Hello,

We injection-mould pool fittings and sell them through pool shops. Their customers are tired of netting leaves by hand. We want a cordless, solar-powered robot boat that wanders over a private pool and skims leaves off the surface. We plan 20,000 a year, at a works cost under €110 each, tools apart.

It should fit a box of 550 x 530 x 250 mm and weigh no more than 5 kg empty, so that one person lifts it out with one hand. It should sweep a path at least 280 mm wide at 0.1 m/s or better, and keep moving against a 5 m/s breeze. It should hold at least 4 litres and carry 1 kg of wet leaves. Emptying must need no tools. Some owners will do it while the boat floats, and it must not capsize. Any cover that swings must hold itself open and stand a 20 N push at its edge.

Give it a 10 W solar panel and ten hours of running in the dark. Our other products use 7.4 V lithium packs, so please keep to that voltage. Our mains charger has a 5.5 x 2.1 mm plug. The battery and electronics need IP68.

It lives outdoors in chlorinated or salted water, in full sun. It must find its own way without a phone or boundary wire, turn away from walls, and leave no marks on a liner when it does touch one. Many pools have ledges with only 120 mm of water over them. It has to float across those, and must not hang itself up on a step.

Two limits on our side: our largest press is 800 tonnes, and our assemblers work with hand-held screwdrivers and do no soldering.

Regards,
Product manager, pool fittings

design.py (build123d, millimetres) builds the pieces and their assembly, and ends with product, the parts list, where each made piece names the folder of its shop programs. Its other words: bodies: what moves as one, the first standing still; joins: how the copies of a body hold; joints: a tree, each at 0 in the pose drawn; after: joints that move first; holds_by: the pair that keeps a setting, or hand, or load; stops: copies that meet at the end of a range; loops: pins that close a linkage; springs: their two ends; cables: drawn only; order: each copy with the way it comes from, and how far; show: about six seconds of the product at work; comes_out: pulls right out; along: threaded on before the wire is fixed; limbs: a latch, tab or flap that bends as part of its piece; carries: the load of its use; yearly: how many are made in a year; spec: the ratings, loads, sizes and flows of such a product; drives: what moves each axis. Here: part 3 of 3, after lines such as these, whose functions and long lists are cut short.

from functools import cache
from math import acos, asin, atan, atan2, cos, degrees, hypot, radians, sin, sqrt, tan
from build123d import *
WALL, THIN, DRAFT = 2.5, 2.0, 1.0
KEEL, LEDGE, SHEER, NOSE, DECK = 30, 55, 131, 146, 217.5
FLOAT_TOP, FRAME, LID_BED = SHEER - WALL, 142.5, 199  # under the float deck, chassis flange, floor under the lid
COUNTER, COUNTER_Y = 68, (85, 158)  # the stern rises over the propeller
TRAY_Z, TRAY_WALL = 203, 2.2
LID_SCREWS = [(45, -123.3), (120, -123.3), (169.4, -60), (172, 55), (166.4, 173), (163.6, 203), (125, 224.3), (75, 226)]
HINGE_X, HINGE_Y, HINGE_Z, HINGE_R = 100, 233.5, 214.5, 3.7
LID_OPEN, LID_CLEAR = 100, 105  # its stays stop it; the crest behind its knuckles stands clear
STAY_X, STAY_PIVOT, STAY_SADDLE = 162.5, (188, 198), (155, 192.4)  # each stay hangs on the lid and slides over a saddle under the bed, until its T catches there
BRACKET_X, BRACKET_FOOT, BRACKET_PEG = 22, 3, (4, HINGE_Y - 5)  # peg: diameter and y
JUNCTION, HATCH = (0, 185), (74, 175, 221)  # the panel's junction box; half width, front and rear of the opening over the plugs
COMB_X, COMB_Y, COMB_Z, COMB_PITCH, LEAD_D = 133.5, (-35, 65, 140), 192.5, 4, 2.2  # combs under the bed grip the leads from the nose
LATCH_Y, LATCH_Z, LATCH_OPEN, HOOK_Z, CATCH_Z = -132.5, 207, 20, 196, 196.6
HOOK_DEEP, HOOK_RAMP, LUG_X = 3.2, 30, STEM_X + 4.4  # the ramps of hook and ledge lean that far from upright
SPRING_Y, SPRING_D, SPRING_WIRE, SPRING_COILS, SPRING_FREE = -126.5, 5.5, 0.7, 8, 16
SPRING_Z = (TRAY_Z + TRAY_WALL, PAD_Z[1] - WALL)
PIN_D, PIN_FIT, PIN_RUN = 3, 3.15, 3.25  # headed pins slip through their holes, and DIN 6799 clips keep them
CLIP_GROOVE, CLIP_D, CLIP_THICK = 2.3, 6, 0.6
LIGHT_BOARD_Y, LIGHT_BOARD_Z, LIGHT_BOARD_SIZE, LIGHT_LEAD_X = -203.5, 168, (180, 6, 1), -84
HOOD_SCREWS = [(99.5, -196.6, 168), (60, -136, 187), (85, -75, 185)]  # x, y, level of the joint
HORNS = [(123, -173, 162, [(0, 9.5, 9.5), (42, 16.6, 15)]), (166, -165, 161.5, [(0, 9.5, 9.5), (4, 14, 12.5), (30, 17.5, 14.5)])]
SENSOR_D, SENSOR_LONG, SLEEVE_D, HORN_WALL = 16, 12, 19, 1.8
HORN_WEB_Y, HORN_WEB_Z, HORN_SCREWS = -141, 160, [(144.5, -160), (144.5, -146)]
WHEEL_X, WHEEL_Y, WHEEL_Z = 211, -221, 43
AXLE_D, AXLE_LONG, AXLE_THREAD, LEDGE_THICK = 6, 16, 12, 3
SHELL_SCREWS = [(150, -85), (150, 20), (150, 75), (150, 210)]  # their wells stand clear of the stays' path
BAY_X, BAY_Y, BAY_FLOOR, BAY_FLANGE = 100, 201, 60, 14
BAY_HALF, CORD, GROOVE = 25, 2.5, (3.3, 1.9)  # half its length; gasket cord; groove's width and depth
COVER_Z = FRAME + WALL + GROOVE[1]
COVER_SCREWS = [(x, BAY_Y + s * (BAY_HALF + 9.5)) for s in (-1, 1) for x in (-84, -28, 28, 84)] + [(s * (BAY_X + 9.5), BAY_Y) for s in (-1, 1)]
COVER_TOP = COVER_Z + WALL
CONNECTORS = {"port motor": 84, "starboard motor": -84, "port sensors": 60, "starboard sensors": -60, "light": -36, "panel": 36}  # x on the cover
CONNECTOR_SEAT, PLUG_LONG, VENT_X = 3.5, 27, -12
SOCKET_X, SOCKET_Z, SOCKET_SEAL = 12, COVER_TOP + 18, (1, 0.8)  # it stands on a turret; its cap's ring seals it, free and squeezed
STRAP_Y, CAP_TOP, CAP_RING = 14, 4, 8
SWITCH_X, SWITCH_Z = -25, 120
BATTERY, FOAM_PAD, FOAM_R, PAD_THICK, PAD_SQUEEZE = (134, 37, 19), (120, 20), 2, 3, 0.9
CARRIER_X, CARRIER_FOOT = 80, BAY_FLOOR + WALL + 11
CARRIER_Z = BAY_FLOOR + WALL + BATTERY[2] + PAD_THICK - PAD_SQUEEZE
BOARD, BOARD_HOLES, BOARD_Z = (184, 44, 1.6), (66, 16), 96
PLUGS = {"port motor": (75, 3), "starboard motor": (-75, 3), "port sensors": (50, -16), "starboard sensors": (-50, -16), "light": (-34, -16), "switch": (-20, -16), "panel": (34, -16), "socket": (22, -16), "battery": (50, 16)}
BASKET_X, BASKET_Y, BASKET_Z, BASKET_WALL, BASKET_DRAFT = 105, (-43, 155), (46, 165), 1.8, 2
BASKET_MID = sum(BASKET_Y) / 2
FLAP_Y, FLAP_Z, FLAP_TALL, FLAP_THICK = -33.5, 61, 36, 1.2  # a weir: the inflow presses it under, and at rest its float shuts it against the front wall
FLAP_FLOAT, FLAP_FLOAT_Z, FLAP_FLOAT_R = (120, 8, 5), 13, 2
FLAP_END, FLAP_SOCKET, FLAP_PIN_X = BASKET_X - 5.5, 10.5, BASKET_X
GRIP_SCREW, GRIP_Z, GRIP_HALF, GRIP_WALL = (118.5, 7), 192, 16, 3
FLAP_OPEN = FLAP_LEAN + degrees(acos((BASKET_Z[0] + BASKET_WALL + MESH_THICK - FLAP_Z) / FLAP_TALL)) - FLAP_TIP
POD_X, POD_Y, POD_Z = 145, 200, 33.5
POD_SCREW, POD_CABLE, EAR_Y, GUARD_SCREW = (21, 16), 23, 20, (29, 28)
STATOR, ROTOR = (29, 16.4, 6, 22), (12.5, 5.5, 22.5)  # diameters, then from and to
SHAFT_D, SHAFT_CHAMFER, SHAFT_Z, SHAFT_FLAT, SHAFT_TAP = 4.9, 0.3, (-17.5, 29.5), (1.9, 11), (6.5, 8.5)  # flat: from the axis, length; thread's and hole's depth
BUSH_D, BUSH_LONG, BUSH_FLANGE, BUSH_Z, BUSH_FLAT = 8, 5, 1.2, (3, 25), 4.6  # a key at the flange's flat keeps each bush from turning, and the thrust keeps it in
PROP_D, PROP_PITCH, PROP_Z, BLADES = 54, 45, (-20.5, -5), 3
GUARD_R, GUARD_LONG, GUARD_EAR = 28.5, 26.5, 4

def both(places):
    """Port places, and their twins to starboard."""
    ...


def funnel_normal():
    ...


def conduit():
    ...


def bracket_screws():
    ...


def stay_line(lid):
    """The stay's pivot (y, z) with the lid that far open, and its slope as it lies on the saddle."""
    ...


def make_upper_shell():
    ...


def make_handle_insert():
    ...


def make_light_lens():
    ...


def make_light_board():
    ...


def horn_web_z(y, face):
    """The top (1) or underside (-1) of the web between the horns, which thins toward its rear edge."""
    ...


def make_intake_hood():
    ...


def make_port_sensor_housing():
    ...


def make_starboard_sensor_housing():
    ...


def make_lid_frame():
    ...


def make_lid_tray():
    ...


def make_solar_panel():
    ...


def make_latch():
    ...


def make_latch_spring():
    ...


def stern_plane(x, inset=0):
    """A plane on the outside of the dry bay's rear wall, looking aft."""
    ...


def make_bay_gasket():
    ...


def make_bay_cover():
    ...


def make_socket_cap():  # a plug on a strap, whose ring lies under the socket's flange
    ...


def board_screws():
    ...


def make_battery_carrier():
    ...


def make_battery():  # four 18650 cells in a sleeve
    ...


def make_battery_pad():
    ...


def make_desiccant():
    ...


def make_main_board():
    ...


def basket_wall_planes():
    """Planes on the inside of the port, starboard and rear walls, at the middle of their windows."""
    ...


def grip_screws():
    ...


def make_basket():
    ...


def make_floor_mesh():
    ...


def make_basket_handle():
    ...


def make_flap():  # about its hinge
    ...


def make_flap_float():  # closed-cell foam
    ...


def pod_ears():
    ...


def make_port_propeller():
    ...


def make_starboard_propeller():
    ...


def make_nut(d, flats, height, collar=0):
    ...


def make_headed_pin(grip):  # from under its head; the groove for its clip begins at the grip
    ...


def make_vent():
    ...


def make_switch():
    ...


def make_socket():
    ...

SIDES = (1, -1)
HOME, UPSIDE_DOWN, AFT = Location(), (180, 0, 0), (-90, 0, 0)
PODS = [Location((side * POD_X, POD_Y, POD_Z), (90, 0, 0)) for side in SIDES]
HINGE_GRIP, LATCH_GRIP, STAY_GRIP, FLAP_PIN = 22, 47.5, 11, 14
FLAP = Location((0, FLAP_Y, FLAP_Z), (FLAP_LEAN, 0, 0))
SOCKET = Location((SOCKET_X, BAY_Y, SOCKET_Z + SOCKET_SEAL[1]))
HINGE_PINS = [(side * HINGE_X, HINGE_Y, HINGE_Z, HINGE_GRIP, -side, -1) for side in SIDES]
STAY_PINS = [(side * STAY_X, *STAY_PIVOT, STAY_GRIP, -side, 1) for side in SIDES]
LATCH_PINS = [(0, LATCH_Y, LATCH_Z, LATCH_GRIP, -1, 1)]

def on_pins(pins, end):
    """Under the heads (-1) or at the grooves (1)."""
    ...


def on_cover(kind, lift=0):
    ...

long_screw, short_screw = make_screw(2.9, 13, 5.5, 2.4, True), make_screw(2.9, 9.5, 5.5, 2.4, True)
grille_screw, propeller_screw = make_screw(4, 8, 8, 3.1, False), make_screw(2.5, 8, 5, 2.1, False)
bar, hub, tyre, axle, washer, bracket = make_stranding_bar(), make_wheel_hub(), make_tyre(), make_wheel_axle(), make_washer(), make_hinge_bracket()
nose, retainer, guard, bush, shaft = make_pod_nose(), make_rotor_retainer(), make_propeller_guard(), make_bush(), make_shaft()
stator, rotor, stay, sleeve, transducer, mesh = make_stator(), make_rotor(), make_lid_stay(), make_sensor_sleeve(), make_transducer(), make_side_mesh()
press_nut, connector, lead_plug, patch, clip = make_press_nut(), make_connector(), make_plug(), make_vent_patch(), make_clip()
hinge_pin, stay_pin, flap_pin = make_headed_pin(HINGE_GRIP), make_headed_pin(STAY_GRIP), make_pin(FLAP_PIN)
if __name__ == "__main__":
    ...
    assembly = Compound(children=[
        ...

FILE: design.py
        *[pod * Location((0, 0, z), turn) * bush for pod in PODS for z, turn in zip(BUSH_Z, ((0, 0, 0), UPSIDE_DOWN))],  # Shaft bush
        *[pod * retainer for pod in PODS],  # Rotor retainer
        *[pod * Location((x, y, -WALL), UPSIDE_DOWN) * short_screw for pod in PODS for x, y in pod_ears()],  # Retainer screw
        PODS[0] * make_port_propeller(),  # Port propeller-1
        PODS[1] * make_starboard_propeller(),  # Starboard propeller-1
        *[pod * Location((0, 0, PROP_Z[0]), UPSIDE_DOWN) * propeller_screw for pod in PODS],  # Propeller screw, thread lock
        *[pod * guard for pod in PODS],  # Propeller guard
        *[pod * Location((x, y, -GUARD_EAR), UPSIDE_DOWN) * long_screw for pod in PODS for x, y in both([GUARD_SCREW])],  # Guard screw
        *[Location((side * POD_X + x, POD_Y - y, COUNTER - 2.72), UPSIDE_DOWN) * long_screw for side in SIDES for x, y in both([POD_SCREW])],  # Pod screw
        stern_plane(SWITCH_X).location * make_switch(),  # Power switch-1
        stern_plane(SWITCH_X, WALL + 6).location * make_nut(12, 18, 6),  # Switch nut-1
        Location((0, BAY_Y, BAY_FLOOR + WALL)) * make_battery(),  # Battery-1
        Location((0, BAY_Y, BAY_FLOOR + WALL + BATTERY[2])) * make_battery_pad(),  # Battery pad-1
        HOME * make_battery_carrier(),  # Battery carrier-1
        *[Location((x, y, CARRIER_FOOT + THIN)) * short_screw for x, y in both([(CARRIER_X, BAY_Y)])],  # Carrier screw
        Location((0, BAY_Y, CARRIER_Z + THIN)) * make_desiccant(),  # Desiccant sachet-1
        Location((0, BAY_Y, BOARD_Z)) * make_main_board(),  # Main board-1
        *[Location((x, y, BOARD_Z + BOARD[2])) * short_screw for x, y in board_screws()],  # Board screw
        Location((0, 0, FRAME + WALL + CORD / 2)) * make_bay_gasket(),  # Bay gasket-1
        HOME * make_bay_cover(),  # Bay cover-1
        *[Location((x, y, COVER_TOP)) * long_screw for x, y in COVER_SCREWS],  # Cover screw
        *[place * connector for place in on_cover("motor")],  # Motor connector
        *[place * connector for place in on_cover("sensors")],  # Sensor connector
        *[place * connector for place in on_cover("light")],  # Light connector
        *[place * connector for place in on_cover("panel")],  # Panel connector
        *[place * lead_plug for place in on_cover("motor", CONNECTOR_SEAT)],  # Motor plug
        *[place * lead_plug for place in on_cover("sensors", CONNECTOR_SEAT)],  # Sensor plug
        *[place * lead_plug for place in on_cover("light", CONNECTOR_SEAT)],  # Light plug
        *[place * lead_plug for place in on_cover("panel", CONNECTOR_SEAT)],  # Panel plug
        Location((VENT_X, BAY_Y, COVER_TOP)) * make_vent(),  # Pressure vent-1
        *[Location((x, BAY_Y, COVER_Z - 6)) * make_nut(12, 18, 6) for x in (*CONNECTORS.values(), VENT_X)],  # Cover nut
        SOCKET * make_socket(),  # Charging socket-1
        SOCKET * make_socket_cap(),  # Socket cap-1
        Location((SOCKET_X, BAY_Y, SOCKET_Z - WALL - 4)) * make_nut(8, 13, 4),  # Socket nut-1
        HOME * make_upper_shell(),  # Upper shell-1
        *[Location((x, y, FRAME + WALL)) * long_screw for x, y in both(SHELL_SCREWS)],  # Shell screw
        HOME * make_handle_insert(),  # Handle insert-1
        HOME * make_light_lens(),  # Light lens-1
        Location((0, 0, LIGHT_BOARD_Z)) * make_light_board(),  # Light board-1
        HOME * make_intake_hood(),  # Intake hood-1
        *[Location((x, y, z - WALL), UPSIDE_DOWN) * long_screw for x, y, z in both(HOOD_SCREWS)],  # Hood screw
        HOME * make_port_sensor_housing(),  # Port sensor housing-1
        HOME * make_starboard_sensor_housing(),  # Starboard sensor housing-1
        *[Location((x, y, horn_web_z(y - 2, 1))) * short_screw for x, y in both(HORN_SCREWS)],  # Sensor housing screw
        *[Location((x, y, z), AFT) * sleeve for x, y, z, _ in both(HORNS)],  # Sensor sleeve
        *[Location((x, y, z), AFT) * transducer for x, y, z, _ in both(HORNS)],  # Ultrasonic transducer
        *[Location((side * HINGE_X, 0, 0)) * bracket for side in SIDES],  # Hinge bracket
        *[Location((x, y, LID_BED + BRACKET_FOOT)) * long_screw for x, y in bracket_screws()],  # Bracket screw
        *[place * hinge_pin for place in on_pins(HINGE_PINS, -1)],  # Hinge pin
        HOME * make_lid_frame(),  # Lid frame-1
        HOME * make_solar_panel(),  # Solar panel-1
        HOME * make_lid_tray(),  # Lid tray-1
        *[Location((x, y, TRAY_Z), UPSIDE_DOWN) * short_screw for x, y in both(LID_SCREWS)],  # Lid screw
        HOME * make_latch(),  # Latch-1
        *[place * make_headed_pin(LATCH_GRIP) for place in on_pins(LATCH_PINS, -1)],  # Latch pin
        Location((0, SPRING_Y, SPRING_Z[0])) * make_latch_spring(),  # Latch spring-1
        *[Plane.YZ.offset(side * STAY_X).location * Location((*STAY_PIVOT, 0), stay_line(0)[2]) * stay for side in SIDES],  # Lid stay
        *[place * stay_pin for place in on_pins(STAY_PINS, -1)],  # Stay pin
        *[place * clip for place in on_pins(HINGE_PINS + STAY_PINS + LATCH_PINS, 1)],  # Pin clip
        HOME * make_basket(),  # Basket-1
        *[wall.location * mesh for wall in basket_wall_planes()],  # Side mesh
        Location((0, BASKET_MID, BASKET_Z[0] + BASKET_WALL)) * make_floor_mesh(),  # Floor mesh-1
        HOME * make_basket_handle(),  # Basket handle-1
        *[Location((x, y, BASKET_Z[1] + GRIP_WALL)) * short_screw for x, y in grip_screws()],  # Basket handle screw
        FLAP * make_flap(),  # Non-return flap-1
        FLAP * Location((0, FLAP_THICK / 2, FLAP_FLOAT_Z), AFT) * make_flap_float(),  # Flap float-1
        *[Location((side * FLAP_PIN_X, FLAP_Y, FLAP_Z), (0, -90 * side, 0)) * flap_pin for side in SIDES],  # Flap pin
    ])

# ---------------------------------------------------------------- product

BLUE, BLACK, STEEL = "#6b90bf plastic", "#262628 plastic", "stainless steel"
UP, DOWN, AHEAD, ASTERN = [0, 0, 1], [0, 0, -1], [0, -1, 0], [0, 1, 0]
SIDE_NAMES = ("port", "starboard")
MOTOR = "frameless brushless motor 29 x 16, sensorless, 7.4 V 3 W, with potted stator and encased magnet rotor"


def made(material, finish, *names, **more):
    return {name: {"folder": name.lower().replace(" ", "_").replace("-", "_"), "material": material, "finish": finish, **more} for name in names}


def bought(what, *names, finish=STEEL, **more):
    return {name: {"bought": what, "finish": finish, **more} for name in names}


def copies(name, count, side=None):
    """All copies of a piece, or those of one side (0 is port)."""
    numbers = range(1, count + 1) if side is None else range(side * count // 2 + 1, (side + 1) * count // 2 + 1)
    return [f"{name}-{k}" for k in numbers]


def put(what, way=None, travel=30, **more):
    return {"put": [what] if isinstance(what, str) else what, **({"from": way, "travel": travel} if way else {}), **more}


def thread(d, pitch, z0, z1, male=True):
    return [{"male": male, "d": d, "pitch": pitch, "from": [0, 0, z0], "to": [0, 0, z1]}]


def float_steps(k):
    """One float, with its drive pod, guide wheel, grille and bar."""
    n, side, name = k + 1, SIDES[k], SIDE_NAMES[k]
    inward = [side * funnel_normal().X, funnel_normal().Y, funnel_normal().Z]
    return [
        {"group": f"{name} rotor", "steps": [put(f"Propeller shaft-{n}"), put(f"Motor rotor-{n}", AHEAD, 30), put(f"Thrust washer-{2 * n - 1}", ASTERN), put(f"Thrust washer-{2 * n}", AHEAD)]},
        {"group": f"{name} retainer", "steps": [put(f"Rotor retainer-{n}"), put(f"Shaft bush-{2 * n - 1}", AHEAD, 10)]},
        {"group": f"{name} pod", "steps": [
            put(f"Pod housing-{n}"), put(f"Motor stator-{n}", AHEAD, 35), put(f"Pod nose-{n}", AHEAD, 10), put(f"Shaft bush-{2 * n}", ASTERN, 35), put(f"@{name} rotor", ASTERN, 35),
            put(f"@{name} retainer", ASTERN), put(copies("Retainer screw", 4, k), ASTERN, 15), put(f"{name.title()} propeller-1", ASTERN, 20), put(f"Propeller screw, thread lock-{n}", ASTERN, 12),
            put(f"Propeller guard-{n}", ASTERN), put(copies("Guard screw", 4, k), ASTERN, 15)]},
        {"group": f"{name} wheel", "steps": [put(f"Guide wheel hub-{n}"), put(f"Guide wheel tyre-{n}", UP, 20), put(f"Wheel axle-{n}", DOWN), put(f"Axle washer-{n}", UP, 12)]},
        {"group": f"{name} float", "steps": [
            put(f"{name.title()} hull-1"), put(copies("Grille nut", 4, k), path=[[8 * v for v in inward], [0, 0, 70]]), put(f"{name.title()} float deck-1", UP, 20), put(f"Float vent-{n}", UP, 5),
            put(f"@{name} wheel", DOWN, 40), put(f"Axle nut-{n}", UP, 80),
            put(f"{name.title()} grille-1", AHEAD, 70), put(copies("Grille screw, nylon patch", 4, k), [-v for v in inward], 15),
            put(f"@{name} pod", DOWN, 70), put(copies("Pod screw", 4, k), DOWN, 70), put(f"Anti-stranding bar-{n}", DOWN, 45), put(copies("Bar screw", 4, k), DOWN, 15)]},
    ]


def pin_steps(pin, clip, way, opens, grip):
    return [put(pin, [-way, 0, 0], grip + 4), put(f"Pin clip-{clip}", [0, 0, -opens], 8)]


def lead(d, finish, *way):
    return {"d": d, "finish": finish, "through": [list(point) for point in way]}


def on_board(name, dx=0):
    x, y = PLUGS[name]
    return "frame", [x + dx, BAY_Y + y, BOARD_Z + BOARD[2] + 6], DOWN


def on_plug(name, dx=0):
    return "frame", [CONNECTORS[name] + dx, BAY_Y, COVER_TOP + CONNECTOR_SEAT + PLUG_LONG], DOWN


def pigtail(name, x, z, reach):
    """From under the cover to the board, in a flat loop that lets the cover be lifted 100 mm."""
    way, (end, y) = 1 if reach > 0 else -1, PLUGS[name]
    loop = [([x + way * 12, BAY_Y + 12, 128], [way, 0.3, 0]), ([x + reach - way * 14, BAY_Y + 16, 125], [way, 0, 0]), ([x + reach, BAY_Y + 2, 122], AHEAD), ([end + way * 18, BAY_Y + y, 117], [-way, 0, 0])]
    return lead(2.4, "black plastic", ("frame", [x, BAY_Y, z], DOWN), *(("frame", *point) for point in loop), on_board(name))


def motor_lead(k):
    side, (x, y), name = SIDES[k], conduit(), f"{SIDE_NAMES[k]} motor"
    way = [([side * x, y, z], UP) for z in (POD_Z + STATOR[0] / 2, SHEER + 8)] + [([side * 132, y + 28, 165], [-side * 0.6, 0.3, 1]), ([side * 98, BAY_Y + 2, 192], [-side, -0.1, 0])]
    return lead(4, "black rubber", *(("frame", *point) for point in way), on_plug(name))


def under_bed(side, lane, name, dx=0):
    """Aft through the combs, inboard in a slack bend, and over into the plug."""
    x, end = side * (COMB_X + lane * COMB_PITCH), CONNECTORS[name] + dx
    way = [([x, y, COMB_Z], ASTERN) for y in (COMB_Y[0] - 12, *COMB_Y, COMB_Y[-1] + 10)]
    way += [([side * 108, 174 + 3 * lane, 172], [-side, 0, -0.2]), ([end + side * 20, 178 + 3 * lane, 172], [-side, 0.2, 0.5]), ([end + side * 3, BAY_Y - 9, 190], [-side * 0.3, 1, 0])]
    return [*(("frame", *point) for point in way), on_plug(name, dx)]


def sensor_lead(k, horn, lane):
    side, (x, y, z, _) = SIDES[k], horn
    way = [("frame", [side * x, y + SENSOR_LONG + aft, z], ASTERN) for aft in (0, 10)] + [("frame", [side * (COMB_X + lane * COMB_PITCH), -100, z + 10], [0, 1, 0.4])]
    return lead(LEAD_D, "black rubber", *way, *under_bed(side, lane, f"{SIDE_NAMES[k]} sensors", side * (lane - 1.5) * LEAD_D))


def battery_wire(lane, colour):
    """Plus, minus or the thermistor's wire."""
    y = BAY_Y + 12 + 2 * lane
    way = [("frame", [x, y, BAY_FLOOR + 8], [1, 0, 0]) for x in (BATTERY[0] / 2, 86)] + [("frame", [BOARD[0] / 2 + 3, y, z], UP) for z in (82, 103)] + [("frame", [72, y + 2, 116], [-1, 0, 0])]
    return lead(1.6, f"{colour} plastic", *way, on_board("battery", 2.5 * lane))


def connector_pair(name, pins):
    what = f"M8 {pins}, IP68"
    return {**bought(f"panel connector {what}, keyed, M12 x 1.5 mounting thread with O-ring, potted pigtail and JST plug", f"{name} connector", finish="black plastic", material="PA6", grams=6,
                     threads=thread(12, 1.5, 0, -9) + thread(8, 1, CONNECTOR_SEAT, CONNECTOR_SEAT + 6)),
            **bought(f"cable plug {what}, keyed, overmoulded", f"{name} plug", finish="black plastic", material="PA6", grams=4, threads=thread(8, 1, 0, 6.5, False))}


PINS = [*copies("Hinge pin", 2), *copies("Stay pin", 2), "Latch pin-1"]

product = {
    "name": "Solar pool surface skimmer robot, a floating catamaran boat",
    "yearly": 20000,
    # All metal fasteners are A4 stainless, and all PP is UV-stabilised.
    "pieces": {
        **made("ASA", BLUE, "Upper shell", "Port hull", "Starboard hull", "Port float deck", "Starboard float deck", "Intake hood", "Port sensor housing", "Starboard sensor housing", "Latch"),
        **made("ASA", BLACK, "Handle insert", "Lid frame", "Lid tray"),
        **made("ABS", BLACK, "Chassis", "Bay cover", "Battery carrier"),
        **made("PP", BLACK, "Port grille", "Starboard grille", "Basket", "Basket handle", "Non-return flap", "Propeller guard"),
        **made("PP", "light grey plastic", "Side mesh", "Floor mesh"),
        **made("PP", "#4a7cb4 plastic", "Guide wheel hub"),
        **made("TPE", "black rubber", "Guide wheel tyre"),
        **made("PP-GF30", BLUE, "Port propeller", "Starboard propeller"),
        **made("PP-GF30", BLACK, "Lid stay"),
        **made("PBT-GF30", BLACK, "Pod housing", "Pod nose", "Rotor retainer"),
        **made("PBT-GF30", BLUE, "Hinge bracket"),
        **made("HDPE", "white plastic", "Shaft bush"),
        **made("PC", "#10f02c plastic", "Light lens"),
        **made("silicone", "black rubber", "Bay gasket", "Sensor sleeve", "Socket cap"),
        **made("foam", "black rubber", "Battery pad", "Flap float"),
        **made("stainless steel 316", STEEL, "Anti-stranding bar"),
        **made("stainless steel 316", STEEL, "Propeller shaft", threads=thread(2.5, 0.45, SHAFT_Z[0], SHAFT_Z[0] + SHAFT_TAP[0], False)),
        **made("stainless steel 316", STEEL, "Latch spring"),
        **made("FR4", "green", "Main board"),
        **made("FR4", "white paint", "Light board"),
        **bought("solar panel, ETFE laminate 12 V 10 W with junction box", "Solar panel", finish="#8f8f90 plastic", grams=480),
        **bought("lithium-ion battery pack 2S2P 18650, 7.4 V 5.2 Ah, with protection board and thermistor", "Battery", finish="blue plastic", grams=200),
        **bought(MOTOR, "Motor stator", finish="copper", grams=52),
        **bought(MOTOR, "Motor rotor", finish="dark grey plastic", grams=11),
        **bought("waterproof ultrasonic transducer 40 kHz, 16 mm", "Ultrasonic transducer", finish="dark grey paint", grams=5),
        **bought("latching push switch 12 mm, IP68, with silicone boot, 3 A", "Power switch", finish="black rubber", grams=8, threads=thread(12, 0.75, 0, -12)),
        **bought("sealed DC socket 5.5 x 2.1, IP68 with or without a plug, M8 x 1, with potted pigtail", "Charging socket", grams=5, threads=thread(8, 1, 0, -8)),
        **connector_pair("Motor", "3-pin"), **connector_pair("Sensor", "4-pin"), **connector_pair("Light", "5-pin"), **connector_pair("Panel", "6-pin"),

        **bought("self-adhesive ePTFE membrane vent, 12 mm", "Float vent", finish="white plastic", grams=0.1),
        **bought("ePTFE membrane vent plug M12 x 1.5", "Pressure vent", finish="black plastic", material="PA6", grams=2, threads=thread(12, 1.5, 0, -8)),
        **bought("silica gel sachet 5 g", "Desiccant sachet", finish="white plastic", grams=5),
        **bought("TAPPING 2.9x13", "Chassis screw", "Shell screw", "Cover screw", "Hood screw", "Pod screw", "Bar screw", "Bracket screw", "Guard screw"),
        **bought("TAPPING 2.9x9.5", "Lid screw", "Board screw", "Carrier screw", "Sensor housing screw", "Retainer screw", "Basket handle screw"),
        **bought("ISO7045 M4x8", "Grille screw, nylon patch"),
        **bought("flanged knurled press-in nut M4 for plastics, A4", "Grille nut", material="stainless steel 316", threads=thread(4, 0.7, 3, -2.3, False)),
        **bought("ISO7045 M2.5x8", "Propeller screw, thread lock"),
        **bought("shoulder screw 6 x 16, thread M5 x 12, A4", "Wheel axle", material="stainless steel 316", grams=8, threads=thread(5, 0.8, 0, AXLE_THREAD)),
        **bought("ISO7040 M5", "Axle nut"),
        **bought("ISO7089 M5", "Axle washer", "Thrust washer"),
        **bought("ISO4035 M12x1.5", "Cover nut"),
        **bought("ISO4035 M12x0.75", "Switch nut"),
        **bought("ISO4035 M8x1", "Socket nut"),
        **bought(f"grooved clevis pin {PIN_D}, grip {HINGE_GRIP}, A4", "Hinge pin", material="stainless steel 316"),
        **bought(f"grooved clevis pin {PIN_D}, grip {LATCH_GRIP}, A4", "Latch pin", material="stainless steel 316"),
        **bought(f"grooved clevis pin {PIN_D}, grip {STAY_GRIP}, A4", "Stay pin", material="stainless steel 316"),
        **bought(f"DIN6799 {CLIP_GROOVE}", "Pin clip", flexible=True),
        **bought(f"pin {PIN_D} x {FLAP_PIN}, knurled at one end, A4", "Flap pin", material="stainless steel 316"),
    },
    "bodies": {
        "frame": ["Chassis-1"],
        **{f"{name} rotor": [f"Propeller shaft-{k + 1}", f"Motor rotor-{k + 1}", f"{name.title()} propeller-1", f"Propeller screw, thread lock-{k + 1}", *copies("Thrust washer", 4, k)] for k, name in enumerate(SIDE_NAMES)},
        **{f"{name} wheel": [f"Guide wheel hub-{k + 1}", f"Guide wheel tyre-{k + 1}"] for k, name in enumerate(SIDE_NAMES)},
        "lid": ["Lid frame-1", "Solar panel-1", "Lid tray-1", "Latch spring-1", "Latch pin-1", *copies("Stay pin", 2), *copies("Pin clip", 5)[2:], *copies("Lid screw", 2 * len(LID_SCREWS))],
        **{f"{name} stay": [f"Lid stay-{k + 1}"] for k, name in enumerate(SIDE_NAMES)},
        "latch": ["Latch-1"],
        "basket": ["Basket-1", "Floor mesh-1", "Basket handle-1", *copies("Side mesh", 3), *copies("Basket handle screw", 4), *copies("Flap pin", 2)],
        "flap": ["Non-return flap-1", "Flap float-1"],
    },
    "joins": [
        *[join for n, name in ((1, "Port"), (2, "Starboard")) for join in (
            [f"{name} float deck-1", f"{name} hull-1", "weld"],
            [f"Guide wheel tyre-{n}", f"Guide wheel hub-{n}", "overmould"],
            [f"Motor stator-{n}", f"Pod housing-{n}", "glue"],
            [f"Pod nose-{n}", f"Pod housing-{n}", "glue"],
            [f"Shaft bush-{2 * n - 1}", f"Rotor retainer-{n}", "press"],
            [f"Shaft bush-{2 * n}", f"Pod housing-{n}", "press"],
            [f"Motor rotor-{n}", f"Propeller shaft-{n}", "press"],
            *([nut, f"{name} hull-1", "press"] for nut in copies("Grille nut", 4, n - 1)),
            [f"Float vent-{n}", f"{name} float deck-1", "glue"],
            [f"Flap pin-{n}", "Basket-1", "press"],
            *([sleeve, f"{name} sensor housing-1", "press"] for sleeve in copies("Sensor sleeve", 4, n - 1)))],
        *[[f"Ultrasonic transducer-{n}", f"Sensor sleeve-{n}", "press"] for n in (1, 2, 3, 4)],
        *[[mesh, "Basket-1", "weld"] for mesh in copies("Side mesh", 3) + ["Floor mesh-1"]],
        *[[clip, pin, "snap"] for clip, pin in zip(copies("Pin clip", 5), PINS)],
        ["Flap float-1", "Non-return flap-1", "press"],
        ["Light lens-1", "Handle insert-1", "glue"],
        ["Light board-1", "Light lens-1", "glue"],
        ["Battery pad-1", "Battery-1", "glue"],
        ["Desiccant sachet-1", "Battery carrier-1", "glue"],
    ],
    "joints": [
        *[{"name": f"{name} propeller", "type": "hinge", "on": "frame", "moves": f"{name} rotor", "at": [side * POD_X, POD_Y, POD_Z], "axis": AHEAD} for side, name in zip(SIDES, SIDE_NAMES)],
        *[{"name": f"{name} guide wheel", "type": "hinge", "on": "frame", "moves": f"{name} wheel", "at": [side * WHEEL_X, WHEEL_Y, WHEEL_Z], "axis": UP} for side, name in zip(SIDES, SIDE_NAMES)],
        {"name": "lid", "type": "hinge", "on": "frame", "moves": "lid", "at": [0, HINGE_Y, HINGE_Z], "axis": [-1, 0, 0], "range": [0, LID_OPEN], "after": {"latch": LATCH_OPEN}, "holds_by": ["Latch-1", "Handle insert-1"]},
        {"name": "latch", "type": "hinge", "on": "lid", "moves": "latch", "at": [0, LATCH_Y, LATCH_Z], "axis": [-1, 0, 0], "range": [0, LATCH_OPEN]},
        *[{"name": f"{name} stay", "type": "hinge", "on": "lid", "moves": f"{name} stay", "at": [side * STAY_X, *STAY_PIVOT], "axis": [1, 0, 0], "range": [-2, 150]} for side, name in zip(SIDES, SIDE_NAMES)],
        {"name": "basket", "type": "slide", "on": "frame", "moves": "basket", "at": [0, BASKET_MID, FRAME], "axis": UP, "range": [0, 180], "comes_out": True, "holds_by": "hand", "after": {"latch": LATCH_OPEN, "lid": LID_OPEN}},
        {"name": "flap", "type": "hinge", "on": "basket", "moves": "flap", "at": [0, FLAP_Y, FLAP_Z], "axis": [-1, 0, 0], "range": [0, FLAP_OPEN], "holds_by": "load"},
    ],
    # Each stay slides on its lower edge over the saddle.
    "loops": [{"between": [f"{name} stay", "frame"], "type": "slot", "at": [side * STAY_X, *STAY_SADDLE], "axis": [1, 0, 0], "along": list(Vector(0, 1, 0).rotate(Axis.X, stay_line(0)[2]))} for side, name in zip(SIDES, SIDE_NAMES)],
    "limbs": [{"name": "socket cap", "of": "Socket cap-1", "box": [[-7, -13, 0.5], [7, STRAP_Y, CAP_TOP + 1]], "at": list(SOCKET.position + (0, STRAP_Y, CAP_TOP - 0.5)), "axis": [-1, 0, 0], "range": [0, 90]}],
    "stops": [
        {"joint": "lid", "at": 0, "between": ["Lid tray-1", "Upper shell-1"]},
        *[{"joint": "lid", "at": LID_OPEN, "between": [stay, "Upper shell-1"]} for stay in copies("Lid stay", 2)],
        {"joint": "latch", "at": 0, "between": ["Latch-1", "Lid tray-1"]},
        {"joint": "latch", "at": LATCH_OPEN, "between": ["Latch-1", "Lid frame-1"]},
        {"joint": "basket", "at": 0, "between": ["Basket-1", "Chassis-1"]},
        {"joint": "flap", "at": 0, "between": ["Non-return flap-1", "Basket-1"]},
        {"joint": "flap", "at": FLAP_OPEN, "between": ["Non-return flap-1", "Floor mesh-1"]},
    ],
    "springs": [{"copy": "Latch spring-1", "from": ["lid", [0, SPRING_Y, SPRING_Z[0]]], "to": ["latch", [0, SPRING_Y, SPRING_Z[1]]]}],
    "drives": [{"joint": f"{name} propeller", "by": [f"Motor stator-{k + 1}", f"Motor rotor-{k + 1}"], "rated": 0.012, "peak": 0.03, "speed": 9000, "brake": False} for k, name in enumerate(SIDE_NAMES)],
    "carries": [{"on": ["Basket-1"], "newtons": 10}],
    # Rails: SUN, 12 to 15 V 0.8 A from the panel or the charging socket, through a diode each to the charger U1.
    #   BATT, 7.4 V from the battery through fuse F1, charged at 0.8 A while its thermistor reads 0 to 40 C.
    #   VM, BATT behind the power switch, 2.5 A at most; it feeds the drivers, the ping stages, the light bar and the regulator U2.
    #   +3V3, 30 mA from U2, for the controller U3 and the echo amplifiers U6 and U7.
    # Port and starboard motors: sensorless drivers U4 and U5, 0.35 A at the rated torque, 0.9 A at the peak, 1.2 A at their limit, by three-core leads up through the floats to J5 and J6.
    # Transducers: the inner ones ping at about 100 V peak to peak through Q1, Q2 and the transformers T1, T2; the outer ones listen through U6 and U7; coaxial leads go to J7 and J8.
    # Light bar: switched by Q3 at J9. Power switch at J4, which cuts both drives. Panel at J1, socket at J2, battery at BT1. No brakes, encoders or fans.
    # Each lead from outside ends in a sealed plug on the bay's cover, with its own number of pins, and a pigtail goes on from there to the board. The motor leads are potted with their stators.
    "cables": [
        *[motor_lead(k) for k in (0, 1)],
        *[sensor_lead(k, horn, lane) for k in (0, 1) for lane, horn in enumerate(HORNS, 1)],
        lead(LEAD_D, "black rubber", ("frame", [LIGHT_LEAD_X, -200, LIGHT_BOARD_Z], DOWN), ("frame", [-96, -189, 150], [-1, 0.7, 0]), ("frame", [-112, -160, 149], ASTERN), ("frame", [-128, -100, 168], [-0.2, 1, 0.5]),
             *under_bed(-1, 0, "light")),
        lead(3.5, "black rubber", ("lid", [JUNCTION[0], JUNCTION[1] + 9, TRAY_Z + 3], ASTERN), ("lid", [JUNCTION[0], JUNCTION[1] + 18, TRAY_Z + 2], [0, 1, -0.4]), ("frame", [-4, 217, 185], DOWN),
             ("frame", [14, 224, 164], [1, 0, 0]), ("frame", [34, 224, 181], UP), ("frame", [35, 212, 192], AHEAD), on_plug("panel")),
        *[pigtail(name, x, COVER_TOP - 10, -x / abs(x) * 56) for name, x in CONNECTORS.items()],
        pigtail("socket", SOCKET_X, SOCKET_Z + SOCKET_SEAL[1] - 13, 62),
        *[battery_wire(lane, colour) for lane, colour in enumerate(("red", "black", "white"), -1)],
        *[lead(1.5, f"{colour} plastic", ("frame", list(stern_plane(SWITCH_X + dx, 19).origin), AHEAD), on_board("switch", dx)) for dx, colour in ((-1.2, "red"), (1.2, "black"))],
    ],
    "order": [
        *float_steps(0), *float_steps(1),
        {"group": "socket", "steps": [put("Charging socket-1"), put("Socket cap-1", UP, 10)]},  # the cap's ring is stretched over the flange
        {"group": "cover", "steps": [
            put("Bay cover-1"), put([*copies("Motor connector", 2), *copies("Sensor connector", 2), "Light connector-1", "Panel connector-1", "Pressure vent-1"], UP, 15), put(copies("Cover nut", 7), DOWN, 12),
            put("@socket", UP, 18), put("Socket nut-1", DOWN, 25)]},
        {"group": "handle", "steps": [put("Light lens-1"), put("Light board-1", DOWN, 10), put("Handle insert-1", UP, 25)]},
        # A side's two transducers hang on one plug, so each takes its sleeve over its face and goes into its horn from astern.
        *[{"group": f"sensor {n}", "steps": [put(f"Ultrasonic transducer-{n}"), put(f"Sensor sleeve-{n}", AHEAD, 20)]} for n in (1, 2, 3, 4)],
        *[{"group": f"{name} sensors", "steps": [put(f"{name.title()} sensor housing-1"), *(put(f"@sensor {2 * k + n}", ASTERN, 40) for n in (1, 2))]} for k, name in enumerate(SIDE_NAMES)],
        {"group": "hood", "steps": [put("Intake hood-1"), put("@port sensors", UP, 45), put("@starboard sensors", UP, 45), put(copies("Sensor housing screw", 4), UP, 25)]},
        {"group": "top", "steps": [put("Upper shell-1"), put("@handle", UP, 50), put("@hood", DOWN, 70), put(copies("Hood screw", 6), DOWN, 60)]},
        {"group": "flap", "steps": [put("Non-return flap-1"), put("Flap float-1", ASTERN, 8)]},
        {"group": "basket", "steps": [
            put("Basket-1"), put("Floor mesh-1", UP, 125), put("Side mesh-1", UP, 120), put("Side mesh-2", UP, 120), put("Side mesh-3", UP, 120), put("@flap", UP, 110),
            put("Flap pin-1", [1, 0, 0], 35), put("Flap pin-2", [-1, 0, 0], 35), put("Basket handle-1", UP, 10), put(copies("Basket handle screw", 4), UP, 15)]},
        {"group": "lid", "steps": [
            put("Lid frame-1"), put("Solar panel-1", DOWN, 15), put("Lid tray-1", DOWN, 15), put(copies("Lid screw", 2 * len(LID_SCREWS)), DOWN, 15),
            put(copies("Hinge bracket", 2), ASTERN, 20), put(copies("Lid stay", 2), DOWN, 15), put("Latch spring-1", UP, 20), put("Latch-1", path=[[0, -3.3, 0], [0, 0, 35]]),
            *[step for clip, (pin, (*_, grip, way, opens)) in enumerate(zip(PINS, HINGE_PINS + STAY_PINS + LATCH_PINS), 1) for step in pin_steps(pin, clip, way, opens, grip)]]},
        put("Chassis-1"), put("@port float", DOWN, 110), put("@starboard float", DOWN, 110), put(copies("Chassis screw", 6), UP, 20),
        put("Battery-1", UP, 90), put("Battery pad-1", UP, 70), put("Battery carrier-1", UP, 80), put(copies("Carrier screw", 2), UP, 85),
        put("Desiccant sachet-1", UP, 70), put("Main board-1", UP, 60), put(copies("Board screw", 4), UP, 65),
        put("Power switch-1", ASTERN, 35), put("Switch nut-1", path=[[0, -20, 0], [0, 0, 45]]),
        # The pigtails are plugged into the board with the cover held above the bay. The bay is then shut and leak-tested, and stays shut.
        put("Bay gasket-1", UP, 10), put("@cover", UP, 15), put(copies("Cover screw", len(COVER_SCREWS)), UP, 20), put(copies("Motor plug", 2), UP, 15),
        put("@top", UP, 120), put(copies("Shell screw", 8), UP, 90), put([*copies("Sensor plug", 2), "Light plug-1", "Panel plug-1"], UP, 50), put("@basket", UP, 180),
        # The latch swings aside on its ramp as the lid goes down.
        put("@lid", UP, 40, aside={"Latch-1": [0, -HOOK_DEEP, 0]}), put(copies("Bracket screw", 4), UP, 30),
    ],
    "show": [
        {"light": True, "seconds": 0.3},
        {"move": {"port propeller": 1440, "starboard propeller": -1440, "flap": 75}, "seconds": 1.5, "steady": True},
        {"move": {"port propeller": 2520, "starboard propeller": -360, "port guide wheel": 360, "starboard guide wheel": 360, "flap": 0}, "seconds": 1.2, "steady": True},
        {"move": {"latch": LATCH_OPEN}, "seconds": 0.4},
        {"move": {"lid": LID_OPEN}, "seconds": 1.2},
        {"move": {"basket": 180}, "seconds": 1},
        {"move": {"basket": 0}, "seconds": 0.7},
        {"move": {"lid": 0}, "seconds": 0.8},
        {"move": {"latch": 0}, "seconds": 0.2},
    ],
    "spec": {"size": [500, 480, 220], "grams": 4500, "volts": 7.4, "watts": 10, "ip": 68, "run_hours": 10, "use": "outdoor, wet"},
}
